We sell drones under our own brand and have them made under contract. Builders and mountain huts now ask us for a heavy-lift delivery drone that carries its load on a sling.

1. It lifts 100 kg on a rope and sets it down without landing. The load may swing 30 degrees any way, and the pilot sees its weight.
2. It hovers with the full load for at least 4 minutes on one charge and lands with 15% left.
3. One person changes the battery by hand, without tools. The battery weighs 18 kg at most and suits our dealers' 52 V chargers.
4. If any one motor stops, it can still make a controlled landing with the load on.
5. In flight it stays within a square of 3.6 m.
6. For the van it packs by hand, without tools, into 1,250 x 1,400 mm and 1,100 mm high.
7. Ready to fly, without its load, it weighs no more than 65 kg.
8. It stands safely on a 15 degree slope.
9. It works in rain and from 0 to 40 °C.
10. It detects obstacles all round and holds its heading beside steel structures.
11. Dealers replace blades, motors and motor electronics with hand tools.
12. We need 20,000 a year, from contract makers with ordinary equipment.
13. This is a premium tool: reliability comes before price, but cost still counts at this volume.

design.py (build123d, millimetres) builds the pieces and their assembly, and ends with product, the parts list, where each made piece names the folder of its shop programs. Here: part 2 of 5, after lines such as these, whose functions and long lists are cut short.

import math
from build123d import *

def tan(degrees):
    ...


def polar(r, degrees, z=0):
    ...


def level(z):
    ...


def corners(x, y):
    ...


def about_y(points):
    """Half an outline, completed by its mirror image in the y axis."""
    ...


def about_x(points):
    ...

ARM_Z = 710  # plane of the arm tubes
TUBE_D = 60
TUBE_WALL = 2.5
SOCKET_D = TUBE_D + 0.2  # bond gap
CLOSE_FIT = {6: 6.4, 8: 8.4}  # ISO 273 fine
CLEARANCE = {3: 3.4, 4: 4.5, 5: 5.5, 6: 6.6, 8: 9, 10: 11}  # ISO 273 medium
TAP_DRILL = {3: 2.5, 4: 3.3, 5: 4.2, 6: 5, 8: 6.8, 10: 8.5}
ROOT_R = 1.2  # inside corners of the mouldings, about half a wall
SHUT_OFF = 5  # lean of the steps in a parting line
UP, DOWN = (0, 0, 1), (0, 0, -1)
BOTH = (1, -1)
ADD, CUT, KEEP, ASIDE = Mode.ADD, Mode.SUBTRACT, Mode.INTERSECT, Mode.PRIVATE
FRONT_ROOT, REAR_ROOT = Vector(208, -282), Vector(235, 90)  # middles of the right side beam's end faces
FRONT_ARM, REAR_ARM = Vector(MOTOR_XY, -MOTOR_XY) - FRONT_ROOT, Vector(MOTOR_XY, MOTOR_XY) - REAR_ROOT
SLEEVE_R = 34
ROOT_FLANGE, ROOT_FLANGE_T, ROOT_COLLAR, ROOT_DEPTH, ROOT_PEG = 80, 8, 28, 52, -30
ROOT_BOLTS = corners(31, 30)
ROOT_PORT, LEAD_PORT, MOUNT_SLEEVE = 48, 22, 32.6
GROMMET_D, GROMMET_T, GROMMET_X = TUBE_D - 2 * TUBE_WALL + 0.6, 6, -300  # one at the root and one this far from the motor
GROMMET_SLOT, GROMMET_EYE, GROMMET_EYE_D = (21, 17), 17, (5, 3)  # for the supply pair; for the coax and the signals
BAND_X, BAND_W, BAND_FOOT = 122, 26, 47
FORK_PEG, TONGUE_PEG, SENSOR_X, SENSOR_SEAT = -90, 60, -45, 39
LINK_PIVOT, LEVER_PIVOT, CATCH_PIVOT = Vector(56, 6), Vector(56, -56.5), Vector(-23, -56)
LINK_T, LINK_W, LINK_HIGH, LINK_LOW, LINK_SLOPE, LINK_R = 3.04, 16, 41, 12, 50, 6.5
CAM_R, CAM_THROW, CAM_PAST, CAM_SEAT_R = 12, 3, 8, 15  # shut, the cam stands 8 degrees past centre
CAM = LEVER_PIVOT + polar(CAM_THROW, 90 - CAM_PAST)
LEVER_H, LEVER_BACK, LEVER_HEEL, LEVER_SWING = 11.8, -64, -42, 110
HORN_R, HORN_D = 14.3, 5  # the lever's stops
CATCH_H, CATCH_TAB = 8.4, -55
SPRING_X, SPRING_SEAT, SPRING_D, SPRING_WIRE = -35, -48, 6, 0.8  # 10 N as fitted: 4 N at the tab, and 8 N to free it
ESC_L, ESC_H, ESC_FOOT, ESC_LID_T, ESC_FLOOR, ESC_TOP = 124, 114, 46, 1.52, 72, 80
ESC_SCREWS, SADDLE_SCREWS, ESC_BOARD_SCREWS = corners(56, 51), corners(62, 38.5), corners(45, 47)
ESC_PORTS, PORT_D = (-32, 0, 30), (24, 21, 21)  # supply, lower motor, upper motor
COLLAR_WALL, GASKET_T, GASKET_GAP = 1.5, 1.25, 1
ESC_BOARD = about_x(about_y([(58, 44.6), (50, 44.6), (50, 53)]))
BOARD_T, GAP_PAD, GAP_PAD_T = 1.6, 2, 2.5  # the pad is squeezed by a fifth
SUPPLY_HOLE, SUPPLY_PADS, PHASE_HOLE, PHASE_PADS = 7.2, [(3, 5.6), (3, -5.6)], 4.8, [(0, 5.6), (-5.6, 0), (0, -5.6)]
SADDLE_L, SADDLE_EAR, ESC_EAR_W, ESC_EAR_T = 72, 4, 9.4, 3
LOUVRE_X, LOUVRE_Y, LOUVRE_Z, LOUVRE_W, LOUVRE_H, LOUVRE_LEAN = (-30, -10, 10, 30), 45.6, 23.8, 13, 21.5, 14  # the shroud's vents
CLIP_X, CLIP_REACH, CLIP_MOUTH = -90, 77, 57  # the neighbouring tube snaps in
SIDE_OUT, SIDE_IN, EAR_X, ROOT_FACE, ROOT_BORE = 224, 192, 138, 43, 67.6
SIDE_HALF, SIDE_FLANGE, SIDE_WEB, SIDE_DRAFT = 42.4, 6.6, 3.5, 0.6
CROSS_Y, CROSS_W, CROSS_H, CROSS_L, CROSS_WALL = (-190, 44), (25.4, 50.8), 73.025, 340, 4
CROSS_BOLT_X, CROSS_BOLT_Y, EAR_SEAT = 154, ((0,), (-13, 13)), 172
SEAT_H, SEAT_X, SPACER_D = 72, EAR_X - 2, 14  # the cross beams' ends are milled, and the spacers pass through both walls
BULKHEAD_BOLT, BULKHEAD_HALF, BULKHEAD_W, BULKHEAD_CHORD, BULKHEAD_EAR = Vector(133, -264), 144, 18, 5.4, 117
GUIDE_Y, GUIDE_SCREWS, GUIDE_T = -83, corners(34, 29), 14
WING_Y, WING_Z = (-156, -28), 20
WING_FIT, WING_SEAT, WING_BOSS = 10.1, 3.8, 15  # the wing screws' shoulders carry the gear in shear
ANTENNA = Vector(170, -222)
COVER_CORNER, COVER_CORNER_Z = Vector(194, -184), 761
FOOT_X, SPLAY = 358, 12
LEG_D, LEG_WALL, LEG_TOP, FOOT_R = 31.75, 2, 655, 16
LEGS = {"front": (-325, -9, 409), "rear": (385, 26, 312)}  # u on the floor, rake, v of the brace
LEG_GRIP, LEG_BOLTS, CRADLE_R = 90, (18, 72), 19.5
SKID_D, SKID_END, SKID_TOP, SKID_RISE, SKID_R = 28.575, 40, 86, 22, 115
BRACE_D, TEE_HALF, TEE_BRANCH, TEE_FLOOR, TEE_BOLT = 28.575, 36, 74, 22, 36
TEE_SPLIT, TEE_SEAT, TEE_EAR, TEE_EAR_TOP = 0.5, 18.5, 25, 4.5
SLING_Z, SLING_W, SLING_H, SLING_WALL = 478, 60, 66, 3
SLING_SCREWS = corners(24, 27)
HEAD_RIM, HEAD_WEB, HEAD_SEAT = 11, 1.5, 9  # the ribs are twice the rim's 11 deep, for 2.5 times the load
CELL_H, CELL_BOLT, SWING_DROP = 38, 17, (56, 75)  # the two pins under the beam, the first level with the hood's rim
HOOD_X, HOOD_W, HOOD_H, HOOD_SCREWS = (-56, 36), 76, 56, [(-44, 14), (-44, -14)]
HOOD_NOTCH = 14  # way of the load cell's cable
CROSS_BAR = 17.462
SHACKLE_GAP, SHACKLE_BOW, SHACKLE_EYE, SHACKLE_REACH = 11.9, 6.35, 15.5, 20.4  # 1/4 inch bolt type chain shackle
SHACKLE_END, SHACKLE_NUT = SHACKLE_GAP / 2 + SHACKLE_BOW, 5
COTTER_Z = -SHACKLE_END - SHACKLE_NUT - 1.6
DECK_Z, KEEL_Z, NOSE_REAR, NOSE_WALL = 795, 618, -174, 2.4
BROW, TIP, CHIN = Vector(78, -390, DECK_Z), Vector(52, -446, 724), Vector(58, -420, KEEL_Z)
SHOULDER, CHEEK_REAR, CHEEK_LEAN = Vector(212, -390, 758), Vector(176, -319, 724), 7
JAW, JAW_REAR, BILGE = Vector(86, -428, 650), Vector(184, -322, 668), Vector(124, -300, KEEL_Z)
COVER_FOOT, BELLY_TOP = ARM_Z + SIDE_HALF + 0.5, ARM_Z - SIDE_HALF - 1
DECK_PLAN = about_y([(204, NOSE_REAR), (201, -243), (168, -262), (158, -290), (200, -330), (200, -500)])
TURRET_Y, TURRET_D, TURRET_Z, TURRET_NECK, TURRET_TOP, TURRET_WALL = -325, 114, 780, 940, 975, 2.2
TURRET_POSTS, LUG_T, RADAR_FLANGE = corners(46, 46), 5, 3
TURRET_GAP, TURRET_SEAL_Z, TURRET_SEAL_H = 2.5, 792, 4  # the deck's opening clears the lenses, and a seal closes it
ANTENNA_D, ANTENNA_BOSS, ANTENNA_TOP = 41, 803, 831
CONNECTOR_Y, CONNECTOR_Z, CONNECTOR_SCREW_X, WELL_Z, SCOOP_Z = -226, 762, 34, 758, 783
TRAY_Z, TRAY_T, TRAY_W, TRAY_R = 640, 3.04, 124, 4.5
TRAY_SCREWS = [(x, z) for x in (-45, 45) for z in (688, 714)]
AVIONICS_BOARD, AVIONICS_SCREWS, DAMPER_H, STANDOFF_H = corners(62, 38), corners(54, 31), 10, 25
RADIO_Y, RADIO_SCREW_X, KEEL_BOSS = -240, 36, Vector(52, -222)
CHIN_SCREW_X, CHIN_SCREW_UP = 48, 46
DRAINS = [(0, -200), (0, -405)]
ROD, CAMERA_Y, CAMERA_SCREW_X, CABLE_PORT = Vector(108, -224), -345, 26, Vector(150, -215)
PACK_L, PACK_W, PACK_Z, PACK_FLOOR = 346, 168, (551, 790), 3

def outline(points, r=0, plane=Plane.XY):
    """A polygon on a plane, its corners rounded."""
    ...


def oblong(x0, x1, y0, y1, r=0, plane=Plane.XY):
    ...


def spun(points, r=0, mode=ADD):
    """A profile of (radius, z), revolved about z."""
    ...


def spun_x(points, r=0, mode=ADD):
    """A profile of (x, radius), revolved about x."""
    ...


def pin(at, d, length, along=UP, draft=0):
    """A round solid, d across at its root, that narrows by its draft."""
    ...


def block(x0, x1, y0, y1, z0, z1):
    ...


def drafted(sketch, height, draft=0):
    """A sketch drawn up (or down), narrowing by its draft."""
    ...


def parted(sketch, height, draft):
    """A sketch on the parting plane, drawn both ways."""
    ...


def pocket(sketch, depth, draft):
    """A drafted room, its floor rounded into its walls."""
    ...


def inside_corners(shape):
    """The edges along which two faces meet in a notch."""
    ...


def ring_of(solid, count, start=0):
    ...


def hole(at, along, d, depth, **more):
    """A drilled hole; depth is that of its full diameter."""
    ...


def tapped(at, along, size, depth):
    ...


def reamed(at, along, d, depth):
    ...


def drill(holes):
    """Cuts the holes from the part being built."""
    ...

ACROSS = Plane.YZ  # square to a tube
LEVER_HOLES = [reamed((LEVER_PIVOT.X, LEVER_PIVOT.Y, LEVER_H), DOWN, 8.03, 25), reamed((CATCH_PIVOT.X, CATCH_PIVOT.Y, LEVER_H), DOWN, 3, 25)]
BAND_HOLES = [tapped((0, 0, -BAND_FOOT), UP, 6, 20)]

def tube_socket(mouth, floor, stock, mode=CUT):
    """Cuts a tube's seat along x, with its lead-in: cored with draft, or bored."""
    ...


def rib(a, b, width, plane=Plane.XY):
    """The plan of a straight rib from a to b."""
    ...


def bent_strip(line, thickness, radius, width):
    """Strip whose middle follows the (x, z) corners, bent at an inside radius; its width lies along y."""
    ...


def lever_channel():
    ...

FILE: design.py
def make_latch_lever(stock=0):
    horn = LEVER_PIVOT + polar(HORN_R, math.degrees(math.acos((LINK_W + HORN_D) / 2 / HORN_R)) - LEVER_SWING)
    with BuildPart() as lever:
        add([pin(CAM, 2 * CAM_R, LEVER_H, (0, 0, s), 0.6) for s in BOTH])
        back = LEVER_BACK - 2.6
        add(parted(outline([(56, -46), (40, -45), (30, LEVER_HEEL), (-6, LEVER_HEEL), (-30, -49), (-50, -57), (-50, back), (40, back), (58, -64)]), LEVER_H, 1))
        add(parted(rib(LEVER_PIVOT, horn + (horn - LEVER_PIVOT) * 0.22, 6.5), LEVER_H, 1))
        add([pin((horn.X, horn.Y, s * LEVER_H), HORN_D, 2.8, (0, 0, s)) for s in BOTH])  # meet the links when open
        add(lever_channel(), mode=CUT)
        add(pin((SPRING_X, LEVER_BACK - 1, 0), 4, 3, (0, 1, 0), 5))
        add([pin((CAM.X + x, CAM.Y + y, s * LEVER_H), 4.6, LEVER_H - 1.5, (0, 0, -s), 2) for s in BOTH for x, y in ((3.5, 5.5), (-4, 5), (-10.5, -2), (7.9, -1))], mode=CUT)
        if stock:
            add([pin((LEVER_PIVOT.X, LEVER_PIVOT.Y, s * LEVER_H), 7.6, LEVER_H, (0, 0, -s), 2) for s in BOTH], mode=CUT)
        else:
            drill(LEVER_HOLES)
    return lever.part


def make_safety_catch():
    """Rocker in the lever: its tooth hooks behind the fork's keeper until a finger lifts its tab."""
    near, far = SPRING_X + SPRING_D / 2 + 0.9, SPRING_X - SPRING_D / 2 - 0.9
    shape = [(-60, CATCH_TAB), (far - 2, CATCH_TAB), (far, SPRING_SEAT - 3), (far, SPRING_SEAT), (near, SPRING_SEAT), (near, CATCH_TAB), (-28, CATCH_TAB), (-26, -60), (-20, -60.5),
             (-14, LEVER_BACK + 0.05), (-10, LEVER_BACK + 0.05), (-10, -61.5), (-18, -55.5), (-20, -52), (-24.2, -51), (-24.2, -44.3), (-20.3, -44.3), (-20.3, -43.2), (-24.5, -40),
             (-28.4, -40), (-28.4, SPRING_SEAT + 3), (far - 2.6, SPRING_SEAT + 3), (far - 2.6, -51), (-60, -51)]
    with BuildPart() as catch:
        add(parted(outline(shape), CATCH_H, 0.8))
        add(pin((SPRING_X, SPRING_SEAT + 1, 0), 3.8, 2.5, (0, -1, 0)))
        add(pin((SENSOR_X, -52, 0), 7, 1.5, (0, 1, 0)))  # seat of the magnet
        add([pin((near + 3.4, SPRING_SEAT - 3.6, s * CATCH_H), 3, CATCH_H - 1.5, (0, 0, -s), 1) for s in BOTH], mode=CUT)  # coring
        add(pin((CATCH_PIVOT.X, CATCH_PIVOT.Y, -CATCH_H), 3.25, 2 * CATCH_H), mode=CUT)
    return catch.part


def make_catch_spring():
    return make_washer(SPRING_D - 2 * SPRING_WIRE, SPRING_D, SPRING_SEAT - LEVER_BACK)


ROOT_HOLES = [hole((ROOT_PEG, 0, s * SLEEVE_R), (0, 0, -s), 6.1, 7) for s in BOTH]


def make_root_socket(stock=0):
    """Flanged cup that takes an inner tube into the side beam; the cables pass through its floor."""
    half = ROOT_FLANGE / 2
    with BuildPart() as socket:
        add(drafted(oblong(-half, half, -half, half, 8, ACROSS), ROOT_FLANGE_T, 4))
        spun_x([(-ROOT_DEPTH, 0), (-ROOT_DEPTH, 31.8), (1 - ROOT_DEPTH, 32.8), (0, 33.7), (ROOT_FLANGE_T, 36.5), (ROOT_FLANGE_T + 4, 34.5), (ROOT_COLLAR, 32.8), (ROOT_COLLAR, 0)])
        tube_socket(ROOT_COLLAR, 3 - ROOT_DEPTH, stock)
        add(pin((-ROOT_DEPTH, 0, 0), ROOT_PORT, 3, (1, 0, 0)), mode=CUT)
        add([pin((ROOT_FLANGE_T, y, z), 7, ROOT_FLANGE_T, (-1, 0, 0), 2) for y, z in ROOT_BOLTS], mode=CUT)
        if not stock:
            drill(ROOT_HOLES)
    return socket.part


def make_loom_grommet():
    """Grips the arm's cables in the tube, one on each side of the fold."""
    with BuildPart() as grommet:
        with BuildSketch():
            Circle(GROMMET_D / 2)
            SlotOverall(*GROMMET_SLOT, mode=CUT)
            for s, d in zip(BOTH, GROMMET_EYE_D):
                with Locations((0, s * GROMMET_EYE)):
                    Circle(d / 2, mode=CUT)
        extrude(amount=GROMMET_T)
    return grommet.part


def make_antenna_band(stock=0):
    with BuildPart() as band:
        r = SOCKET_D / 2
        spun_x([(-BAND_W / 2, r + 0.15), (0, r), (BAND_W / 2, r + 0.15), (BAND_W / 2, r + 2.6), (0, r + 3.2), (-BAND_W / 2, r + 2.6)])
        add(pin((0, 0, -r - 1), 13, BAND_FOOT - r - 1, DOWN, 2))
        if stock:
            add(pin((0, 0, -BAND_FOOT), 4.9, BAND_FOOT - r + 1, UP, 0.6), mode=CUT)
        else:
            drill(BAND_HOLES)
    return band.part


def esc_outline(inset=0, z=0):
    return oblong(inset - ESC_L / 2, ESC_L / 2 - inset, inset - ESC_H / 2, ESC_H / 2 - inset, 7 - inset, level(z))


def half_clamp(start, way):
    """Adds half a sleeve round the tube, with its two ears, above (1) or below (-1) the split."""
    r = TUBE_D / 2
    sleeve = spun_x([(start - 2, 0), (start - 2, r + 2.6), (SADDLE_L + 2, r + 2.6), (SADDLE_L + 2, 0)], mode=ASIDE)
    plan = oblong(start, SADDLE_L, -44, 44, 5, level(way * 0.5))
    add(sleeve & drafted(plan, way * 40, 2))
    add(drafted(plan, way * (SADDLE_EAR - 0.5), 2))


def under_flare(s, height):
    """The room under one side of the shroud; the parting runs up its leaning edges."""
    return drafted(oblong(-52, 52, s * 38.3, s * 62), height, 3)


def shroud(inset):
    """Flares toward the controller; its end walls have draft on both faces."""
    rows = ((50 - 1.3 * inset, 38.5 - inset, SADDLE_EAR - 0.5), (49.4 - 0.85 * inset, 56 - inset, ESC_FOOT))
    flare = Solid.make_loft([oblong(-x, x, -y, y, 0, level(z)).wire() for x, y, z in rows], True)
    return flare if inset else flare.cut(*[drafted(oblong(a * 48.6, a * 60, -60, 60), ESC_FOOT + 1, 0.6) & under_flare(b, ESC_FOOT + 1) for a in BOTH for b in BOTH])


def bracket_windows(way):
    """The vents' outer (1) or inner (-1) halves; they meet on a plane that crosses the wall from sill to head, so that all edges are blunt."""
    planes = [Plane((x, LOUVRE_Y, LOUVRE_Z), x_dir=(1, 0, 0), z_dir=(0, -way, way * tan(LOUVRE_LEAN))) for x in LOUVRE_X]
    half = drafted(outline(corners(LOUVRE_W / 2, LOUVRE_H / 2), 2, level(-4)), 4, 4)
    return [copy for plane in planes for copy in ring_of(plane * half, 2)]


def bracket_ports():
    return [pin((x, 0, 34), d, 14, DOWN, 1) for x, d in zip(ESC_PORTS, PORT_D)]


def collar_ends():
    return pin((-100, 0, 0), TUBE_D - 2 * TUBE_WALL - 2, 200, (1, 0, 0))


def make_controller_bracket():
    """Saddle on the tube; its vented shroud hides the plugs, and its three collars line the tube's holes."""
    with BuildPart() as bracket:
        sleeve = spun_x([(-SADDLE_L - 2, 0), (-SADDLE_L - 2, TUBE_D / 2 + 2.6), (SADDLE_L + 2, TUBE_D / 2 + 2.6), (SADDLE_L + 2, 0)], mode=ASIDE)
        plan = outline(about_x(about_y([(SADDLE_L, 44), (55, 44), (52, 38.2)])), 0, level(0.5))
        add(sleeve & drafted(plan, 34, 2))
        add([drafted(plan, SADDLE_EAR - 0.5, 2), shroud(0), drafted(oblong(-50, 50, -38.5, 38.5, 0, level(SADDLE_EAR - 0.5)), 1 - SADDLE_EAR, 2)])
        fillet([e for e in inside_corners(bracket.part) if abs(e.center().Y) < TUBE_D / 2 + 3], ROOT_R)
        add([drafted(oblong(x - 6 - 6 * (x > 0), x + 6 + 6 * (x < 0), y - ESC_EAR_W / 2, y + ESC_EAR_W / 2, 3, level(ESC_FOOT)), -ESC_EAR_T) for x, y in ESC_SCREWS])
        room = (shroud(2.5) - sleeve).solid()
        add(room.fillet(ROOT_R, room.edges().filter_by_position(Axis.Z, 0, ESC_FOOT - 1)), mode=CUT)
        add([pin((x, y, 1), 9, 13, draft=1) for x, y in SADDLE_SCREWS])
        add([pin((x, y, 0), 3.1, 15) for x, y in SADDLE_SCREWS] + [pin((x, y, ESC_FOOT), CLEARANCE[4], ESC_EAR_T, DOWN) for x, y in ESC_SCREWS], mode=CUT)
        add([pin((-100, 0, 0), TUBE_D, 200, (1, 0, 0)), *bracket_windows(1)], mode=CUT)
        add(bracket_windows(-1), mode=CUT)
        add([(pin((x, 0, 34), d + 2 * COLLAR_WALL, 14, DOWN, 1) & pin((-100, 0, 0), TUBE_D + 2, 200, (1, 0, 0))) - collar_ends() for x, d in zip(ESC_PORTS, PORT_D)])
        add(bracket_ports(), mode=CUT)
    return bracket.part


def clip_bore(start, length):
    """The neighbouring tube's seat, with its lead-in; it narrows toward +x for its slide."""
    lip = CLIP_REACH + math.sqrt(TUBE_D**2 - CLIP_MOUTH**2) / 2
    grow = (CLIP_X + 3 - start) * tan(0.6)
    with BuildSketch(ACROSS.offset(start), mode=ASIDE) as section:
        with Locations((0, -CLIP_REACH)):
            Circle(TUBE_D / 2 + grow)
        add(outline(about_y([(CLIP_MOUTH / 2 + grow, -CLIP_REACH), (CLIP_MOUTH / 2 + grow, -lip - 1), (CLIP_MOUTH / 2 + grow + 7, -lip - 15)])))
    return drafted(section.sketch, length, 0.6)


def make_controller_strap():
    """Other half of the saddle, with the horns that clip onto the neighbouring arm when both are folded."""
    start = -100
    horn = about_y([(34, -CLIP_REACH - 17), (35, -25), (40, -3)])
    with BuildPart() as strap:
        half_clamp(start, -1)
        add(drafted(outline(horn, 0, ACROSS.offset(CLIP_X - 8)), 16) & drafted(oblong(CLIP_X - 3.2, CLIP_X + 3.2, -50, 50), -100, 0.6))
        fillet(inside_corners(strap.part), ROOT_R)
        add(clip_bore(CLIP_X - 5, 10), mode=CUT)
        add(pin((-110, 0, 0), TUBE_D, 200, (1, 0, 0)), mode=CUT)
        add(drafted(outline([(-42, 0), (-20, -13), (20, -13), (42, 0), (20, 13), (-20, 13)], 2, level(-40)), 20, 1), mode=CUT)
        add([pin((x, y, 0), 4.3, SADDLE_EAR, DOWN) for x, y in SADDLE_SCREWS], mode=CUT)
    return strap.part


ESC_RIM, ESC_BOARD_Z = ESC_FOOT + ESC_LID_T + GASKET_GAP, ESC_FLOOR - GAP_PAD
ESC_HOLES = [*[tapped((x, y, ESC_RIM), UP, 4, 9) for x, y in ESC_SCREWS], *[tapped((x, y, ESC_BOARD_Z), UP, 3, 6) for x, y in ESC_BOARD_SCREWS]]


def make_controller_case(stock=0):
    roof = ESC_FLOOR + 2.2
    with BuildPart() as case:
        add(drafted(esc_outline(0, ESC_RIM), roof - ESC_RIM, 2))
        fillet(case.edges().group_by(Axis.Z)[-1], 2.5)
        room = about_x(about_y([(ESC_L / 2 - 2, 46.5), (51.8, 46.5), (51.8, ESC_H / 2 - 2)]))
        add(drafted(outline(room, 2, level(ESC_RIM)), ESC_FLOOR - ESC_RIM, 2), mode=CUT)
        add([drafted(oblong(x - 2 - 8 * (x < 0), x + 2 + 8 * (x > 0), y - 2 - 8 * (y < 0), y + 2 + 8 * (y > 0), 2, level(roof)), ESC_RIM + 13.5 - roof, 2) for x, y in ESC_SCREWS], mode=CUT)
        add([pin((x, y, ESC_RIM), 3.2, 9, UP, 2) for x, y in ESC_SCREWS], mode=CUT)
        add([drafted(oblong(x - 1, x + 1, -51, 51, 0, level(roof)), ESC_TOP - roof, 3) for x in range(-36, 37, 6)])
        add([pin((x, y, z), 8, length, way, 3) for x, y in ESC_BOARD_SCREWS for z, length, way in ((ESC_FLOOR, GAP_PAD, DOWN), (roof, ESC_TOP - roof, UP))])
        if not stock:
            drill(ESC_HOLES)
    return case.part


ESC_LID_HOLES = [*[{"d": CLEARANCE[4], "at": at} for at in ESC_SCREWS], *[{"d": d + 0.5, "at": (x, 0)} for x, d in zip(ESC_PORTS, PORT_D)]]


def controller_sheet(thickness):
    with BuildPart() as sheet:
        with BuildSketch():
            add(esc_outline())
            for h in ESC_LID_HOLES:
                with Locations(h["at"]):
                    Circle(h["d"] / 2, mode=CUT)
        extrude(amount=thickness)
    return sheet.part


def make_controller_lid():
    return controller_sheet(ESC_LID_T)


def make_controller_gasket():
    """Seals the lid to the case's rim and to the three sockets' flanges."""
    return controller_sheet(GASKET_T)


def make_board_socket(d, tail, pads):
    """Potted."""
    r, flange, mouth = d / 2, ESC_BOARD_Z - ESC_RIM, ESC_BOARD_Z - ESC_FOOT
    with BuildPart() as socket:
        spun([(0, BOARD_T), (r - 1.5, BOARD_T), (r - 1.5, flange - 2), (r + 2.5, flange - 2), (r + 2.5, flange), (r, flange), (r, mouth), (0, mouth)])
        add([pin((x, y, 0), tail - 0.2, BOARD_T) for x, y in pads])
    return socket.part


GAP_PAD_SHAPE = about_x(about_y([(50, 41), (39, 41), (39, 52)]))


def make_gap_pad():
    """Conducts the transistors' heat from the board to the case, and insulates its back."""
    with BuildPart() as pad:
        add(drafted(outline(GAP_PAD_SHAPE, 1), GAP_PAD_T))
    return pad.part


def bare_board(shape, screws, wire_holes=()):
    with BuildPart() as board:
        with BuildSketch():
            add(outline(shape))
            with Locations(*screws):
                Circle(1.6, mode=CUT)
            for d, places in wire_holes:
                with Locations(*places):
                    Circle(d / 2, mode=CUT)
        extrude(amount=BOARD_T)
    return board.part


def make_controller_board():
    """Two three-phase bridges"""
    supply, phases = [(ESC_PORTS[0] + x, y) for x, y in SUPPLY_PADS], [(port + x, y) for port in ESC_PORTS[1:] for x, y in PHASE_PADS]
    return bare_board(ESC_BOARD, ESC_BOARD_SCREWS, [(SUPPLY_HOLE, supply), (PHASE_HOLE, phases)])


# ---- Centre frame

def root_plane(root, arm):
    """x runs out along the arm."""
    return Plane(root, x_dir=arm, z_dir=UP)


ROOT_PLANES = (root_plane(FRONT_ROOT, FRONT_ARM), root_plane(REAR_ROOT, REAR_ARM))


def at_root(k, x, y, z=0):
    return ROOT_PLANES[k].from_local_coords((x, y, z))


def flange_z(x):
    """Half the side beam's height, which falls off outward by the draft."""
    return SIDE_HALF - (x - EAR_X) * tan(SIDE_DRAFT)


def on_flange(p, s=1):
    return Vector(p.X, p.Y, s * (flange_z(p.X) + 0.1))


CROSS_BOLTS = [Vector(CROSS_BOLT_X, y + step) for y, steps in zip(CROSS_Y, CROSS_BOLT_Y) for step in steps]
# Milled seats between the flanges: middle, width, depth to x
SIDE_SEATS = [(BULKHEAD_BOLT.Y, BULKHEAD_W, BULKHEAD_HALF + 2), *[(y, width, EAR_SEAT) for y, width in zip(CROSS_Y, CROSS_W)]]
SIDE_HOLES = [*[tapped(at_root(k, 0, y, z), -ROOT_PLANES[k].x_dir, 6, 12.5) for k in (0, 1) for y, z in ROOT_BOLTS],
              *[tapped(on_flange(p, s), (0, 0, -s), size, 9) for s in BOTH for p, size in ((at_root(0, ROOT_PEG, 0), 6), (at_root(1, ROOT_PEG, 0), 6), (ANTENNA, 6), (COVER_CORNER, 3))],
              *[hole(on_flange(p, s), (0, 0, -s), CLOSE_FIT[8], 8) for p in (*CROSS_BOLTS, BULKHEAD_BOLT) for s in BOTH],
              *[tapped((SIDE_IN, GUIDE_Y + y, z), (1, 0, 0), 5, 12) for y, z in GUIDE_SCREWS],
              *[hole((SIDE_OUT, y, s * WING_Z), (-1, 0, 0), WING_FIT, WING_SEAT) for y in WING_Y for s in BOTH],
              *[tapped((SIDE_OUT - WING_SEAT, y, s * WING_Z), (-1, 0, 0), 8, 14) for y in WING_Y for s in BOTH]]


def side_wedge(less):
    return drafted(outline([(x, s * (flange_z(x) - less)) for x, s in ((80, 1), (280, 1), (280, -1), (80, -1))], 0, Plane.XZ.offset(-400)), 800)


def side_channel():
    """The side beam's hollow, open inward."""
    web, end = SIDE_OUT - SIDE_WEB, -8.5
    front, rear = at_root(0, end, -ROOT_FACE - 6), at_root(1, end, ROOT_FACE + 6)
    plan = [(80, front.Y), front, at_root(0, end, ROOT_FACE - 1), (web, -223), (web, 6.5), at_root(1, end, SIDE_WEB - ROOT_FACE), rear, (80, rear.Y)]
    return drafted(outline(plan, 0, level(-50)), 100) & side_wedge(SIDE_FLANGE)

SIDE_PLAN = [at_root(0, 0, -ROOT_FACE), at_root(0, 0, ROOT_FACE), (SIDE_OUT, -222), (SIDE_OUT, 5), at_root(1, 0, -ROOT_FACE), at_root(1, 0, ROOT_FACE), (166, 80), (EAR_X, 72), (EAR_X, 15),
             (182, 12), (SIDE_IN, 0), (SIDE_IN, -164), (182, -174), (EAR_X, -177), (EAR_X, -208), (BULKHEAD_EAR, -250), (BULKHEAD_EAR, -277), (150, -286)]


def make_side_beam(stock=0):
    with BuildPart() as beam:
        add(drafted(outline(SIDE_PLAN, 0, level(-50)), 100) & side_wedge(0))
        add(side_channel(), mode=CUT)
        add([drafted(oblong(GUIDE_Y + y - 2.3, GUIDE_Y + y + 2.3, z, z * 1.35, 0, ACROSS.offset(SIDE_OUT - 2)), SIDE_IN + 2 - SIDE_OUT, 0.6) for y, z in GUIDE_SCREWS])
        add([pin((SIDE_IN, GUIDE_Y + y, z), 9.6, SIDE_OUT - 2 - SIDE_IN, (1, 0, 0), -0.6) for y, z in GUIDE_SCREWS])
        add([pin((SIDE_OUT - 2, y, s * WING_Z), 17, WING_BOSS - 2, (-1, 0, 0), 3) for y in WING_Y for s in BOTH])
        if stock:
            add([pin((SIDE_IN, GUIDE_Y + y, z), 4, 12, (1, 0, 0), 1) for y, z in GUIDE_SCREWS], mode=CUT)
            add([pin((SIDE_OUT, y, s * WING_Z), 6.5, WING_BOSS + 1, (-1, 0, 0), 2) for y in WING_Y for s in BOTH], mode=CUT)
            add([pin(at_root(k, -4, 0) + Vector(40, 0, 0), 31, 80, (-1, 0, 0), 1) for k in (0, 1)], mode=CUT)
        else:
            add([pin(at_root(k, 0, 0), ROOT_BORE, 11, -ROOT_PLANES[k].x_dir) for k in (0, 1)], mode=CUT)
            half = SEAT_H / 2 + 0.03
            add([drafted(oblong(y - width / 2 - 8, y + width / 2 + 8, -half, half, 8, ACROSS.offset(100)), x - 100) for y, width, x in SIDE_SEATS], mode=CUT)
            drill(SIDE_HOLES)
    return beam.part


CROSS_HOLES = [[hole((s * CROSS_BOLT_X, y, z * CROSS_H / 2), (0, 0, -z), SPACER_D, CROSS_WALL + 1) for y in steps for s in BOTH for z in BOTH] for steps in CROSS_BOLT_Y]
CROSS_HOLES[0] += [*[tapped((s * CONNECTOR_SCREW_X, 0, CROSS_H / 2), DOWN, 4, 6) for s in BOTH],
                   *[tapped((x, -CROSS_W[0] / 2, z - ARM_Z), (0, 1, 0), 4, 6) for x, z in TRAY_SCREWS]]


def cross_beam(width, holes):
    with BuildPart() as beam:
        with BuildSketch(ACROSS):
            RectangleRounded(width, CROSS_H, 5)
            RectangleRounded(width - 2 * CROSS_WALL, CROSS_H - 2 * CROSS_WALL, 5 - CROSS_WALL, mode=CUT)
        extrude(amount=CROSS_L / 2, both=True)
        add([block(s * SEAT_X, s * CROSS_L, -width, width, z * SEAT_H / 2, z * CROSS_H) for s in BOTH for z in BOTH], mode=CUT)
        drill(holes)
    return beam.part


def make_front_cross_beam():
    return cross_beam(CROSS_W[0], CROSS_HOLES[0])


def make_rear_cross_beam():
    return cross_beam(CROSS_W[1], CROSS_HOLES[1])


def make_beam_cover():
    """Raised cap near each end of the rear cross beam."""
    with BuildPart() as cover:
        add(drafted(oblong(-15, 15, -20, 20, 6), 1.2, 2))  # land for the gate
        add(drafted(Sketch([cover.faces().sort_by(Axis.Z)[-1]]), 3.8, 25))
        add(pocket(oblong(-12.5, 12.5, -17.5, 17.5, 3.5), 3, 20), mode=CUT)
    return cover.part


BULKHEAD_HOLES = [tapped((x, y, 0), (0, -math.copysign(1, y), 0), 8, 17) for x, y in corners(BULKHEAD_BOLT.X, SEAT_H / 2)]


def make_bulkhead(stock=0):
    """Frame between the front arms' roots, which takes their moment across the nose."""
    half, window = SEAT_H / 2, BULKHEAD_BOLT.X - 9
    with BuildPart() as bulkhead:
        add(parted(oblong(-BULKHEAD_HALF, BULKHEAD_HALF, -half, half, 2), BULKHEAD_W / 2, 0.55))
        for s in BOTH:
            face = level(s * BULKHEAD_W / 2)
            add(drafted(oblong(-window, window, BULKHEAD_CHORD - half, half - BULKHEAD_CHORD, 6, face), -s * BULKHEAD_W / 2, 2), mode=CUT)
            add(ring_of(drafted(oblong(window + 4, BULKHEAD_HALF - 4, -13, 13, 3, face), -s * 7, 3), 2), mode=CUT)
        if stock:
            add([pin(h["at"], 6.5, h["depth"], h["along"], 1) for h in BULKHEAD_HOLES], mode=CUT)
        else:
            drill(BULKHEAD_HOLES)
    return bulkhead.part


LATCH_SCREWS, LATCH_T, LATCH_R, LATCH_W, LATCH_ROOT, LATCH_SWING = (-8, 6), 0.76, 3.2, 24, 16, 7
LATCH_LINE = [(-15, GUIDE_T + LATCH_T / 2), (62, GUIDE_T + LATCH_T / 2), (86, 0)]
LATCH_HOOK, GUIDE_TOP, GUIDE_RAMP = 53, 62, 8
LATCH_WINDOW = about_x([(LATCH_HOOK, 7.5), (35, 7.5)])


def make_battery_guide():
    """Its back is z = 0, y points up from the arms' plane."""
    ledge = PACK_Z[0] - ARM_Z
    plan = about_y([(38, ledge - 12), (40, -50), (48, -44), (48, 43), (39, GUIDE_TOP), (13, GUIDE_TOP), (13, LATCH_ROOT)])
    with BuildPart() as guide:
        add(drafted(outline(plan, 2), GUIDE_T, 1))
        add([drafted(outline([(s * 13, 44), (s * 47.5, 44), (s * 39, GUIDE_TOP), (s * 13, GUIDE_TOP)], 2), -10, 1) for s in BOTH])
        add(drafted(outline([(44, GUIDE_T), (GUIDE_TOP, GUIDE_T - GUIDE_RAMP), (GUIDE_TOP, GUIDE_T)], 0, ACROSS.offset(-50)), 100), mode=CUT)  # leads the pack in
        add([pocket(outline([(s * 15.6, 46.2), (s * 44, 46.2), (s * x, y), (s * 15.6, y)], 2, level(-10)), depth, 1) for s in BOTH for x, y, depth in ((37.6, 59.4, 14.6), (40.6, 52.5, 17.8))], mode=CUT)
        add(drafted(oblong(-37, 37, ledge - 11, ledge + 0.22), 30, 0.6))
        fillet(inside_corners(guide.part).sort_by_distance((0, ledge, GUIDE_T))[0], ROOT_R)  # the ledge bears the pack
        add([pocket(oblong(x - 10.7, x + 10.7, ledge - 8.2, ledge - wall, 2), depth, 1) for x in (-24, 0, 24) for wall, depth in ((2.6, 27), (0.2, 11.5))], mode=CUT)
        add([pocket(oblong(x - 10.7, x + 10.7, y, y + 24, 2, level(GUIDE_T)), 2.5 - GUIDE_T, 1) for x in (-24, 0, 24) for y in (-157, -130.5, -104, -77.5)], mode=CUT)
        backs = [(-24, 24, -49, -16), *[(s * a, s * b, y0, y1) for s in BOTH for a, b, y0, y1 in ((3.6, 45, -13, 13), (16, 25, 16, 43.6), (27, 45, -20, -12), (28, 45, 12, 20))]]
        backs += [(-8, 8, y0, y1) for y0, y1 in ((-20, -11.5), (-4.5, 2.5), (9.5, 13))]
        add([pocket(oblong(*back, 1.7), GUIDE_T - 2.5, 1) for back in backs], mode=CUT)
        fronts = [(28, 45, 37.5, 43.6), (27, 45, -43.5, -37.5), (27, 37.5, -51, -46)]
        add([pocket(oblong(s * a, s * b, y0, y1, 2, level(GUIDE_T)), 2.5 - GUIDE_T, 1) for s in BOTH for a, b, y0, y1 in fronts], mode=CUT)
        add([pocket(oblong(a * 27, a * 45, b * 22.5, b * 35, 2, level(GUIDE_T)), 4 - GUIDE_T, 1) for a in BOTH for b in BOTH], mode=CUT)
        add([pin((x, y, 0), CLEARANCE[5], 4) for x, y in GUIDE_SCREWS], mode=CUT)
        add([pin((0, y, 0), 2.3, GUIDE_T) for y in LATCH_SCREWS], mode=CUT)
    return guide.part


GUIDE_PAD, GUIDE_PAD_T = corners(10.5, 6.5), 2


def make_guide_pad():
    return flat_piece(GUIDE_PAD, 2, GUIDE_PAD_T)


def make_battery_latch():
    """Leaf whose window springs in over the lug on the pack's end; its flared top is the release tab. x points up."""
    with BuildPart() as latch:
        add(bent_strip(LATCH_LINE, LATCH_T, LATCH_R, LATCH_W))
        add([drafted(outline(LATCH_WINDOW, 1), 20), *[pin((x, 0, 0), 3.2, 20) for x in LATCH_SCREWS]], mode=CUT)
    return latch.part


# ---- Landing gear and sling

GEAR_PLANE = Plane((FOOT_X, 0, 0), x_dir=(0, 1, 0), z_dir=Vector(1, 0, 0).rotate(Axis.Y, -SPLAY))
FOOT_V = FOOT_R / math.cos(math.radians(SPLAY))
SLING_HALF = FOOT_X - SLING_Z * tan(SPLAY) - HEAD_WEB / math.cos(math.radians(SPLAY))


def on_leg(which, v):
    u, rake, _ = LEGS[which]
    return Vector(u - v * tan(rake), v)


def leg_way(which):
    return (on_leg(which, LEG_TOP) - on_leg(which, 0)).normalized()


def up_leg(which, v):
    """Distance along a leg from its lower end."""
    return (on_leg(which, v) - on_leg(which, FOOT_V)).length


def gear_point(p, hand=1):
    """A point of the side frame's plane in the product's frame, on the right (1) or left (-1)."""
    q = GEAR_PLANE.from_local_coords(Vector(p))
    return Vector(hand * q.X, q.Y, q.Z)


def gear_way(way, hand=1):
    return gear_point(way, hand) - gear_point((0, 0, 0), hand)


def brace_way(which):
    """The brace as its tee sees it: x up the leg."""
    return polar(1, gear_way(leg_way(which)).get_angle(Vector(-1, 0, 0)))


def brace_half(which):
    return gear_point(on_leg(which, LEGS[which][2])).X - TEE_FLOOR


def leg_holes(which):
    return [hole((up_leg(which, LEG_TOP) - back, 0, LEG_D / 2), DOWN, CLEARANCE[6], LEG_D + 1) for back in LEG_BOLTS]


def brace_holes(which):
    x = brace_half(which) + TEE_FLOOR - TEE_BOLT
    return [hole((at, 0, BRACE_D / 2), DOWN, CLEARANCE[5], BRACE_D + 1) for at in ((-x, x) if which == "front" else (-x, 0, x))]


def gear_tube(d, start, end, holes):
    with BuildPart() as tube:
        spun_x([(start, d / 2 - LEG_WALL), (end, d / 2 - LEG_WALL), (end, d / 2), (start, d / 2)])
        drill(holes)
    return tube.part


def make_front_leg():
    return gear_tube(LEG_D, 0, up_leg("front", LEG_TOP), leg_holes("front"))


def make_rear_leg():
    return gear_tube(LEG_D, 0, up_leg("rear", LEG_TOP), leg_holes("rear"))


def make_front_brace():
    return gear_tube(BRACE_D, -brace_half("front"), brace_half("front"), brace_holes("front"))


def make_rear_brace():
    return gear_tube(BRACE_D, -brace_half("rear"), brace_half("rear"), brace_holes("rear"))


SKID_RUN = (SKID_TOP - SKID_END) / tan(SKID_RISE)
SKID_LINE = [on_leg("front", SKID_END), Vector(on_leg("front", SKID_END).X + SKID_RUN, SKID_TOP), Vector(on_leg("rear", SKID_END).X - SKID_RUN, SKID_TOP), on_leg("rear", SKID_END)]
SKID_NOTCHES = [hole(on_leg(which, SKID_END - 15), leg_way(which), LEG_D, 70) for which in LEGS]


def make_skid():
    """Arched tube, its ends notched to the legs."""
    with BuildPart() as skid:
        with BuildLine() as line:
            FilletPolyline(*SKID_LINE, radius=SKID_R)
        with BuildSketch(Plane(SKID_LINE[0], z_dir=SKID_LINE[1] - SKID_LINE[0])):
            Circle(SKID_D / 2)
            Circle(SKID_D / 2 - LEG_WALL, mode=CUT)
        sweep(path=line.line)
        drill(SKID_NOTCHES)
    return skid.part


def make_foot():
    """Rubber plug with a ball end."""
    stem = LEG_D / 2 - LEG_WALL
    with BuildPart() as foot:
        Sphere(FOOT_R, arc_size2=0, align=None)
        spun([(0, 0), (stem + 0.3, 0), (stem + 0.3, 20), (stem - 1.5, 24), (0, 24)])
        spun([(0, -10), (6, -8), (9, -2), (10, 24), (0, 24)], mode=CUT)
    return foot.part


def tee_branch(hand):
    """The brace as a tee half sees it; the front and the rear legs differ by a degree, and the seat takes either."""
    way = brace_way("front") + brace_way("rear")
    return Vector(hand * way.X, way.Y).normalized()


def tee_seats(hand):
    return [pin((-80, 0, 0), LEG_D, 160, (1, 0, 0)), pin((0, 0, 0), BRACE_D, 120, tee_branch(hand), -0.55)]


def tee_half(hand):
    """Half a T-clamp: x runs along the leg, and the tubes' axes lie in z = 0."""
    way, r = tee_branch(hand), LEG_D / 2 + 3
    across = way.cross(Vector(UP))
    with BuildPart() as half:
        add([pin((-50, 0, 0), 2 * r, 100, (1, 0, 0)), pin((0, 0, 0), BRACE_D + 7, 90, way)])
        add(drafted(outline([(-TEE_HALF, -30), (TEE_HALF, -30), (TEE_HALF, 20), way * TEE_BRANCH + across * 22, way * TEE_BRANCH - across * 22, (-TEE_HALF, 20)], 0, level(TEE_SPLIT)), 20, 2), mode=KEEP)
        web = [(2 - TEE_HALF, 10), (TEE_HALF - 2, 10), (TEE_HALF - 2, 20), way * 50 + across * 16, way * 50 - across * 16, (2 - TEE_HALF, 20)]
        add([drafted(outline(web, 0, level(TEE_SPLIT)), 2.6, 3), drafted(oblong(-9, 9, -TEE_EAR - 6, -10, 3, level(TEE_SPLIT)), TEE_EAR_TOP - TEE_SPLIT, 2)])
        fillet([e for e in inside_corners(half.part) if e.length > TEE_EAR_TOP], ROOT_R)
        add(pin(way * TEE_BOLT + Vector(0, 0, 12), 12, TEE_SEAT - 12, UP, 3))
        add([*tee_seats(hand), pin(way * TEE_BOLT + Vector(0, 0, 12), 6.2, 9, UP, -1), pin((0, -TEE_EAR, 0), CLEARANCE[5], 6)], mode=CUT)
    return half.part


def make_right_tee_half():
    return tee_half(1)


def make_left_tee_half():
    return tee_half(-1)


def leg_top(which):
    """x runs down the leg from its upper end."""
    return Plane(on_leg(which, LEG_TOP), x_dir=-leg_way(which), z_dir=UP)


def half_cradle(way, split):
    """Half a sleeve for a leg's upper end, with two bolt seats."""
    sleeve = pin((-6, 0, 0), 2 * CRADLE_R, LEG_GRIP + 8, (1, 0, 0)) & drafted(oblong(-4, LEG_GRIP, -25, 25, 0, level(split)), way * 22, 2)
    return sleeve.fuse(*[pin((x, 0, way * 14), 15, 7, (0, 0, way), 5) for x in LEG_BOLTS])


def cradle_bore():
    return [pin((0, 0, 0), LEG_D, 200, (1, 0, 0)), pin((0, 0, 0), LEG_D, 0.8, (-1, 0, 0), 87), *[pin((x, 0, s * 14), 7, 8, (0, 0, s), 1.5) for x in LEG_BOLTS for s in BOTH]]


def make_leg_cap():
    with BuildPart() as cap:
        add(half_cradle(1, 0.6))
        add(cradle_bore(), mode=CUT)
    return cap.part


def head_holes(hand):
    holes = [*[((SIDE_OUT + 5, y, ARM_Z + WING_Z), WING_FIT, 6) for y in WING_Y], *[((SLING_HALF + HEAD_SEAT - z * tan(SPLAY), y, SLING_Z + z), CLEARANCE[6], 11) for y, z in SLING_SCREWS]]
    flip = lambda p: (p.X, p.Y, hand * p.Z)
    return [hole(flip(GEAR_PLANE.to_local_coords(Vector(at))), flip(Vector(DOWN).rotate(Axis.X, SPLAY)), d, depth) for at, d, depth in holes]


def lug_step(y):
    """The strip in which the parting steps up to a lug."""
    return drafted(oblong(y - 36, y + 36, 600, 900), 60, SHUT_OFF)


def make_right_gear_head(stock=0):
    """Ribbed bracket that joins two legs and the sling beam, and hangs on the side beam by two lugs."""
    into_plane = GEAR_PLANE.location.inverse()
    plan = [(-202, 666), (40, 666), (86, 590), (38, 530), (38, 449), (-38, 449), (-52, 530), (-228, 590)]
    bays = [[(-33.5, 453), (34, 453), (34, 527), (-46, 527)], [(-198, 662), (-128, 662), (-128, 560), (-207, 587)], [(-124, 662), (-56, 662), (-51, 534), (-124, 559)],
            [(-52, 662), (36, 662), (75, 583), (34, 531), (-45, 531)]]  # the middle rib runs on into the rim of the sling beam's seat
    with BuildPart() as head:
        add(parted(outline(plan, 4), HEAD_RIM, 2))
        add([into_plane * drafted(outline([(y - 34, 646), (y + 34, 646), (y + 16, 746), (y - 16, 746)], 6, ACROSS.offset(SIDE_OUT)), 5, 15) for y in WING_Y])
        add([drafted(outline([(663, 0), (666, 0), (667, 4.8), (665.5, HEAD_RIM), (663, HEAD_RIM)], 0, ACROSS.offset(y - 40)), 80) & lug_step(y) for y in WING_Y])
        add([drafted(outline(bay, 3, level(s * (HEAD_RIM + 2))), -s * (HEAD_RIM + 2 - HEAD_WEB), 3) for bay in bays for s in BOTH], mode=CUT)
        add([drafted(outline(window, 6, level(2)), -4, 5) for window in ([(-186, 650), (-140, 650), (-140, 578), (-192, 596)], [(-112, 650), (-68, 650), (-68, 554), (-112, 569)])], mode=CUT)
        add([into_plane * pin((SLING_HALF + HEAD_SEAT - z * tan(SPLAY), y, SLING_Z + z), 11.5, 8.8, (-1, 0, 0), -15) & block(-99, 99, 0, 999, 0, 99) for y, z in SLING_SCREWS])
        for which in LEGS:
            add(leg_top(which) * half_cradle(-1, 0))
            add(leg_top(which) * drafted(oblong(-5.4, 200, -CRADLE_R - 1, CRADLE_R + 1, 0, level(12)), -12, 3), mode=CUT)
            add([leg_top(which) * tool for tool in cradle_bore()], mode=CUT)
        if not stock:
            drill(head_holes(1))
    return head.part


def make_left_gear_head(stock=0):
    return mirror(make_right_gear_head(stock), Plane.XY)


SLING_BORE = about_x(about_y([(SLING_W / 2 - SLING_WALL, 21.5), (21, 21.5), (18.5, 24), (18.5, SLING_H / 2 - SLING_WALL)]))
SLING_SKIN = about_x(about_y([(SLING_W / 2, SLING_H / 2 - 2), (SLING_W / 2 - 2, SLING_H / 2)]))
SLING_HOLES = [*[tapped((s * (SLING_HALF - z * tan(SPLAY) + 1), y, z), (-s, 0, 0), 6, 19) for y, z in SLING_SCREWS for s in BOTH],
               *[hole((s * CELL_BOLT, 0, z * SLING_H / 2), (0, 0, -z), d, 4) for s in BOTH for z, d in ((1, 12.2), (-1, CLEARANCE[6]))],
               *[tapped((x, y, -SLING_H / 2), UP, 3, 5) for x, y in HOOD_SCREWS]]


def make_sling_beam():
    """Extrusion with four screw ports, mitred to the side frames."""
    with BuildPart() as beam:
        with BuildSketch(ACROSS):
            add(outline(SLING_SKIN))
            add(outline(SLING_BORE), mode=CUT)
            with Locations(*SLING_SCREWS):
                Circle(TAP_DRILL[6] / 2, mode=CUT)
        extrude(amount=SLING_HALF + 20, both=True)
        add(drafted(outline(about_y([(SLING_HALF - z * tan(SPLAY), z) for z in (-50, 50)]), 0, Plane.XZ.offset(-50)), 100), mode=KEEP)
        drill(SLING_HOLES)
    return beam.part


def hood_notch():
    return drafted(oblong(HOOD_X[0] - 2, -26, -5, 5), -HOOD_NOTCH, 3)


def make_sling_hood():
    """Case of the weighing unit, open below; its top is z = 0."""
    with BuildPart() as hood:
        add(drafted(oblong(*HOOD_X, -HOOD_W / 2, HOOD_W / 2, 9, level(-HOOD_H)), HOOD_H, 2))
        add(pocket(oblong(HOOD_X[0] + 2.2, HOOD_X[1] - 2.2, 2.2 - HOOD_W / 2, HOOD_W / 2 - 2.2, 6.8, level(-HOOD_H)), HOOD_H - 2.2, 2), mode=CUT)
        add([drafted(oblong(-26.5, 26.5, -18.5, 18.5, 4), -3), *[pin((x, y, 0), CLEARANCE[3], 3, DOWN) for x, y in HOOD_SCREWS]], mode=CUT)
        add(hood_notch(), mode=CUT)
    return hood.part


SWING_TONGUE, SWING_STEP = SHACKLE_GAP - 0.6, 10 - SWING_DROP[1]
SWING_HOLES = [reamed((CROSS_BAR / 2, 0, -SWING_DROP[0]), (-1, 0, 0), 8.03, 19), reamed((0, CROSS_BAR / 2, -SWING_DROP[1]), (0, -1, 0), 8.03, 19)]


def make_swing_link():
    with BuildPart() as link:
        add(block(-CROSS_BAR / 2, CROSS_BAR / 2, -CROSS_BAR / 2, CROSS_BAR / 2, 10 - SWING_DROP[0], -10 - SWING_DROP[1]))
        add([block(-10, 10, s * SWING_TONGUE / 2, s * 10, SWING_STEP, -10 - SWING_DROP[1]) for s in BOTH], mode=CUT)
        drill(SWING_HOLES)
    return link.part


def make_load_cell():
    with BuildPart() as cell:
        add(drafted(oblong(-26, 26, -18, 18, 4), -CELL_H))
        add([drafted(oblong(-10, 10, -SWING_DROP[0] - 10, -8, 8, ACROSS.offset(s * 9)), s * 6) for s in BOTH])
        add([pin((-20, 0, -SWING_DROP[0]), 8, 40, (1, 0, 0)), *[pin((s * CELL_BOLT, 0, 0), 6, 16, DOWN) for s in BOTH]], mode=CUT)
    return cell.part


def make_shackle():
    """Its pin lies along y through the origin."""
    with BuildPart() as shackle:
        r, wire = (SHACKLE_GAP + SHACKLE_BOW) / 2, SHACKLE_BOW - 0.15
        add(ACROSS.shift_origin((0, 0, -SHACKLE_REACH)) * Solid.make_torus(r, wire / 2) & block(-5, 5, -20, 20, -SHACKLE_REACH, -40))
        add([pin((0, s * r, -SHACKLE_REACH), wire, 15) for s in BOTH] + [pin((0, s * SHACKLE_GAP / 2, 0), SHACKLE_EYE, SHACKLE_BOW, (0, s, 0)) for s in BOTH])
        add(pin((0, -20, 0), 8, 40, (0, 1, 0)), mode=CUT)
    return shackle.part


def make_shackle_pin():
    with BuildPart() as shackle_pin:
        add([pin((0, 0, COTTER_Z - 3), 7.94, SHACKLE_END + 3 - COTTER_Z), drafted(hexagon(12.7, SHACKLE_END), 5)])
        add(pin((-5, 0, COTTER_Z), 2, 10, (1, 0, 0)), mode=CUT)
    return shackle_pin.part


def make_shackle_nut():
    with BuildPart() as nut:
        add(drafted(hexagon(12.7, -SHACKLE_END), -SHACKLE_NUT))
        add(pin((0, 0, 0), 7.94, 30, DOWN), mode=CUT)
    return nut.part


def make_split_pin():
    """ISO 1234, 2 mm; its legs are spread after fitting."""
    with BuildPart() as split_pin:
        add([pin((-4.6, 0, COTTER_Z), 1.95, 9.2, (1, 0, 0)), Pos(6.1, 0, COTTER_Z) * Solid.make_torus(1.5, 0.55)])
        add([pin((-4.3, s * 0.45, COTTER_Z), 0.9, 4, (-1, s, 0)) for s in BOTH])
    return split_pin.part


def make_hook():
    """Swivel hook with its safety tongue, lying flat."""
    with BuildPart() as hook:
        add(Pos(92, 0) * Solid.make_torus(24, 8) - drafted(outline([(92, 0), (62, 22), (96, 50)], 0, level(-10)), 20))
        add([Solid.make_torus(16, 5), pin((15, 0, 0), 22, 28, (1, 0, 0)), pin((40, 0, 0), 14, 28, (1, 0, 0)), drafted(rib((68, 8), (99, 23), 2, level(-4)), 8)])
    return hook.part


def make_rear_radar():
    """Hangs on the brace by a saddle; x along the brace, y up, z along its bolt."""
    with BuildPart() as radar:
        add(drafted(oblong(-27, 27, -52, -BRACE_D / 2, 4, level(-19.5)), 39))
        add([drafted(oblong(-14, 14, -20, 9, 6, level(s * BRACE_D / 2)), s * (19.5 - BRACE_D / 2)) for s in BOTH])
        add(pin((0, 0, -20), CLEARANCE[5], 40), mode=CUT)
    return radar.part


# ---- Nose

def facet(a, b, c):
    """The plane through three corners, facing away from the middle of the nose."""
    normal = (b - a).cross(c - a)
    return Plane(a, z_dir=normal if normal.dot(a - Vector(0, -280, 700)) > 0 else -normal)


def with_mirror(*planes):
    flip = lambda v: Vector(-v.X, v.Y, v.Z)
    return [*planes, *[Plane(flip(p.origin), z_dir=flip(p.z_dir)) for p in planes if abs(p.z_dir.X) > 0.01]]


SIDEWAYS, AFT = Vector(1, 0, 0), Vector(0, 1, 0)
CHEEK_RUN = (CHEEK_REAR - TIP).normalized()
CHEEK_PLANE = Plane(TIP, x_dir=CHEEK_RUN, z_dir=CHEEK_RUN.cross(Vector(UP)) + Vector(UP) * tan(CHEEK_LEAN))
FACE_PLANE = Plane((0, CHIN.Y, CHIN.Z), x_dir=SIDEWAYS, z_dir=facet(TIP, CHIN, CHIN + SIDEWAYS).z_dir)
UPPER_FACETS = with_mirror(level(DECK_Z), facet(BROW, TIP, TIP + SIDEWAYS), facet(BROW, SHOULDER, SHOULDER + AFT), CHEEK_PLANE)
LOWER_FACETS = with_mirror(-level(KEEL_Z), FACE_PLANE, facet(CHIN, JAW, JAW_REAR), facet(BILGE, JAW_REAR, JAW_REAR + AFT))
STERN = Plane((0, NOSE_REAR, BELLY_TOP), z_dir=(0, 1, -tan(3)))


def faceted(*groups):
    """What lies behind all the planes; each group is (planes, inset)."""
    solid = block(-320, 320, -560, -100, 520, 900)
    for planes, inset in groups:
        for plane in planes:
            solid = solid.split(plane.offset(-inset), Keep.BOTTOM)
    return solid


def on_cheek(along, up, hand=1):
    """A frame on the right (1) or left (-1) cheek, z outward."""
    flip = lambda v: Vector(hand * v.X, v.Y, v.Z)
    return Plane(flip(CHEEK_PLANE.from_local_coords((along, up))), x_dir=flip(CHEEK_RUN), z_dir=flip(CHEEK_PLANE.z_dir))


CHEEK_SCREWS = [on_cheek(along, up, hand) for hand in BOTH for along, up in ((52, -56), (164, -44))]
SCANNER = on_cheek(132, -12, -1)
SCANNER_SCREWS = [(-20, 0), (20, 0)]
CHIN_SCREWS = [FACE_PLANE.shift_origin(FACE_PLANE.from_local_coords((s * CHIN_SCREW_X, CHIN_SCREW_UP))) for s in BOTH]
NOSE_HOLES = [*[hole(p.origin, -p.z_dir, 3.2, 4) for p in CHEEK_SCREWS],
              *[hole(SCANNER.from_local_coords(at), -SCANNER.z_dir, d, 4) for at, d in (((0, 0), 12), *[(at, CLEARANCE[4]) for at in SCANNER_SCREWS])]]
BELLY_HOLES = [*[hole(p.offset(-NOSE_WALL).origin, -p.z_dir, 2.3, 9) for p in CHEEK_SCREWS], *[hole(p.origin, -p.z_dir, CLEARANCE[3], 4) for p in CHIN_SCREWS]]


def turret_plan(grow, z):
    """A circle with the cable duct on its back."""
    with BuildSketch(level(z), mode=ASIDE) as plan:
        Circle(TURRET_D / 2 + grow)
        add(outline(about_y([(42 + grow, 20), (20 + grow / 2, 65 + grow)]), 9))
    return plan.sketch


def deck_hollows(grow):
    """The connector's well and the scoop that the battery's shoulders lie in."""
    well = oblong(-57 - grow, 57 + grow, -254 - grow, -100, 9 + grow, level(DECK_Z + 1))
    scoop = outline(about_y([(176 + 1.6 * grow, -130), (50 + grow, -226 - grow / 2)]), 0, level(DECK_Z + 1))
    return [drafted(well, WELL_Z - grow - DECK_Z - 1, 2), drafted(scoop, SCOOP_Z - grow - DECK_Z - 1, 3)]


def nose_form(inset):
    """The upper cover's outside (or inside) as a solid that runs on downward."""
    with BuildPart(mode=ASIDE) as form:
        add(faceted((UPPER_FACETS, inset)))
        fillet([e for e in form.edges() if e.center().Z > 560 and abs(e.center().X) < 300 and e.center().Y < -110], 6 - inset)
        fence = offset(outline(DECK_PLAN, 5, level(COVER_FOOT - 4)), -inset, mode=ASIDE) if inset else outline(DECK_PLAN, 5, level(COVER_FOOT - 4))
        add(drafted(fence, 60, 2).fuse(block(-300, 300, -560, NOSE_REAR - inset, 500, COVER_FOOT - 4)), mode=KEEP)
        add([pin((s * ANTENNA.X, ANTENNA.Y, COVER_FOOT), 58 - 2 * inset, ANTENNA_BOSS - inset - COVER_FOOT, draft=3) for s in BOTH])
        if not inset:
            add(Pos(0, TURRET_Y) * Solid.make_loft([turret_plan(TURRET_GAP + grow, DECK_Z + z).wire() for grow, z in ((6.5, -2.2), (2, 3))], True))  # turns water away from the turret
        add(deck_hollows(inset), mode=CUT)
    return form.part


def rear_lip():
    """Where the cover's rear wall reaches down between the side beams."""
    return drafted(oblong(2 - EAR_X, EAR_X - 2, NOSE_REAR - 5, 0, 0, level(COVER_FOOT)), -3.9, SHUT_OFF)


def beam_room():
    """Where the side beams pass through the nose."""
    plan = about_y([tuple(at_root(0, x, -ROOT_FACE - 1))[:2] for x in (-20, 60)] + [(300, -100)])
    return drafted(outline(plan, 0, level(BELLY_TOP)), COVER_FOOT - BELLY_TOP, 0.6) - rear_lip()


def deck_openings():
    return [Pos(0, TURRET_Y) * drafted(turret_plan(TURRET_GAP, DECK_Z - 5), 9, 0.6), *[pin((s * ANTENNA.X, ANTENNA.Y, ANTENNA_BOSS - 4), ANTENNA_D + 1.2, 5) for s in BOTH],
            drafted(oblong(-50.5, 50.5, CONNECTOR_Y - 23.5, CONNECTOR_Y + 23.5, 18, level(WELL_Z - 4)), 5)]


def make_nose_cover(stock=0):
    with BuildPart() as cover:
        add(nose_form(0) & faceted((LOWER_FACETS, 0)))
        add(nose_form(NOSE_WALL), mode=CUT)
        add([beam_room(), block(-300, 300, -300, -100, 500, COVER_FOOT - 4)], mode=CUT)
        notches = inside_corners(cover.part).filter_by_position(Axis.Y, -305, 0)
        fillet([e for e in notches if e.center().Z > COVER_FOOT + 1 and abs(e.center().Z - DECK_Z) > 2], ROOT_R)
        for s in BOTH:
            at, foot = Vector(s * COVER_CORNER.X, COVER_CORNER.Y, COVER_CORNER_Z), ARM_Z + flange_z(COVER_CORNER.X - 4.2)
            add(pin(at + Vector(UP), 8.4, COVER_CORNER_Z + 1 - foot, DOWN, 1))
            add([pin(at, 6.6, 6), pin(at, CLEARANCE[3], 12, DOWN)], mode=CUT)
        add(deck_openings(), mode=CUT)
        if not stock:
            drill(NOSE_HOLES)
    return cover.part


def belly_openings():
    holes = [(0, CAMERA_Y, 12), *[(x, y, 4) for x, y in DRAINS], *[(s * x, y, d) for s in BOTH for x, y, d in ((CAMERA_SCREW_X, CAMERA_Y, CLEARANCE[4]), (ROD.X, ROD.Y, 6.2))]]
    ports = [pin((s * p.X, p.Y, BELLY_TOP), 15, 40, DOWN, 1) for s in BOTH for p in (CABLE_PORT, at_root(0, ROOT_PEG, 0))]
    return [*[pin((x, y, KEEL_Z), d, NOSE_WALL) for x, y, d in holes], *ports]


def keel_wells():
    return [pin((s * KEEL_BOSS.X, KEEL_BOSS.Y, KEEL_Z), 11, TRAY_Z - KEEL_Z - NOSE_WALL, draft=2) for s in BOTH]


def make_belly_cover(stock=0):
    """Keel, jaws and the front facet, which leans under; the covers meet along the creases"""
    hull = [*LOWER_FACETS, STERN]
    with BuildPart() as belly:
        tips = with_mirror(Plane(TIP, z_dir=UPPER_FACETS[1].z_dir + CHEEK_PLANE.z_dir))
        whole = faceted((hull, 0), (UPPER_FACETS, NOSE_WALL), (tips, NOSE_WALL + 1))
        room = faceted((hull, NOSE_WALL))
        add(whole - room.fillet(ROOT_R, room.edges()))
        for p in CHEEK_SCREWS:
            top = Plane(p.origin + Vector(0, 0, 5), x_dir=p.x_dir, z_dir=UP)
            add(drafted(oblong(-5, 5, -7, 7, 0, top.offset(-30)), 30, 1) & whole)
        add(block(-300, 300, -322, -100, BELLY_TOP, 900), mode=CUT)
        add([pin((s * KEEL_BOSS.X, KEEL_BOSS.Y, KEEL_Z), 15.6, TRAY_Z - KEEL_Z, draft=2) for s in BOTH])
        add(keel_wells(), mode=CUT)
        fillet([e for e in inside_corners(belly.part) if e.is_closed], ROOT_R)
        add([*belly_openings(), *[pin((s * KEEL_BOSS.X, KEEL_BOSS.Y, TRAY_Z), CLEARANCE[3], 3, DOWN) for s in BOTH]], mode=CUT)
        if not stock:
            drill(BELLY_HOLES)
    return belly.part


TRAY_BACK = CROSS_Y[0] - CROSS_W[0] / 2 - TRAY_T / 2
TRAY_TOP = TRAY_Z + TRAY_T

def tray_line():
    """From the cross beam down, forward, and up behind the front facet; x is the product's y."""
    lip = FACE_PLANE.offset(-NOSE_WALL - TRAY_T / 2)
    middle = TRAY_Z + TRAY_T / 2
    knee, end = (lip.from_local_coords((0, up)) for up in ((middle - lip.origin.Z) / lip.y_dir.Z, CHIN_SCREW_UP + 9))
    return [(TRAY_BACK, 724), (TRAY_BACK, middle), (knee.Y, middle), (end.Y, end.Z)]


def in_tray(p):
    return (p[1], -p[0], p[2])


TRAY_HOLES = [*[hole(in_tray((x, TRAY_BACK + TRAY_T / 2, z)), (-1, 0, 0), CLEARANCE[4], 4) for x, z in TRAY_SCREWS],
              *[hole(in_tray((x, TURRET_Y + y, TRAY_TOP)), DOWN, CLEARANCE[4], 4) for x, y in TURRET_POSTS],
              *[tapped(in_tray((x, y, TRAY_TOP)), DOWN, size, 5) for x, y, size in
                [*[(x, TURRET_Y + y, 3) for x, y in AVIONICS_SCREWS], *[(s * RADIO_SCREW_X, RADIO_Y, 3) for s in BOTH], *[(s * KEEL_BOSS.X, KEEL_BOSS.Y, 3) for s in BOTH]]],
              *[tapped(in_tray(tuple(p.offset(-NOSE_WALL).origin)), in_tray(tuple(-p.z_dir)), 3, 5) for p in CHIN_SCREWS]]


def make_avionics_tray():
    with BuildPart() as tray:
        add(bent_strip(tray_line(), TRAY_T, TRAY_R, TRAY_W))
        drill(TRAY_HOLES)
    return tray.part


POST_FLATS, POST_L = 7.938, TURRET_Z - RADAR_FLANGE - TRAY_TOP
POST_HOLES = [tapped((0, 0, 0), UP, 4, 11), tapped((0, 0, POST_L), DOWN, 4, 11)]


def make_turret_post():
    with BuildPart() as post:
        add(drafted(hexagon(POST_FLATS, 0), POST_L))
        drill(POST_HOLES)
    return post.part


def turret_lugs(z, thickness, inner):
    return ring_of(drafted(oblong(inner, 71, -10, 10, 3, level(z)), thickness, 1), 4, 45)


def make_turret():
    """Radome; its roof carries the vision head and centres the cap."""
    height, shrink = TURRET_NECK - TURRET_Z, (TURRET_NECK - TURRET_Z) * tan(1)
    with BuildPart() as turret:
        add([drafted(turret_plan(0, TURRET_Z), height, 1), *turret_lugs(TURRET_Z, LUG_T, 52), drafted(turret_plan(-shrink - TURRET_WALL - 0.1, TURRET_NECK), 2, 1)])
        add(drafted(turret_plan(TURRET_GAP - 0.4, TURRET_Z), TURRET_SEAL_Z - TURRET_Z, 1))  # the seal's ledge
        add(pocket(turret_plan(-TURRET_WALL, TURRET_Z), height - 1, 1), mode=CUT)
        add([pin((x, y, TURRET_Z), CLEARANCE[4], LUG_T) for x, y in TURRET_POSTS], mode=CUT)
        add([pin((s * 20, 0, TURRET_NECK), 6.5, 7, DOWN, 1) for s in BOTH])
        add([pin((0, 50, TURRET_NECK - 2), 14, 5), *[pin((s * 20, 0, TURRET_NECK + 2), 2.3, 10, DOWN) for s in BOTH]], mode=CUT)
    return turret.part


def make_turret_seal():
    """As moulded; turret and deck squeeze it by a fifth."""
    with BuildPart() as seal:
        add(drafted(turret_plan(TURRET_GAP + 0.3, TURRET_SEAL_Z), TURRET_SEAL_H))
        add(drafted(turret_plan(-0.55, TURRET_SEAL_Z), TURRET_SEAL_H), mode=CUT)
    return seal.part
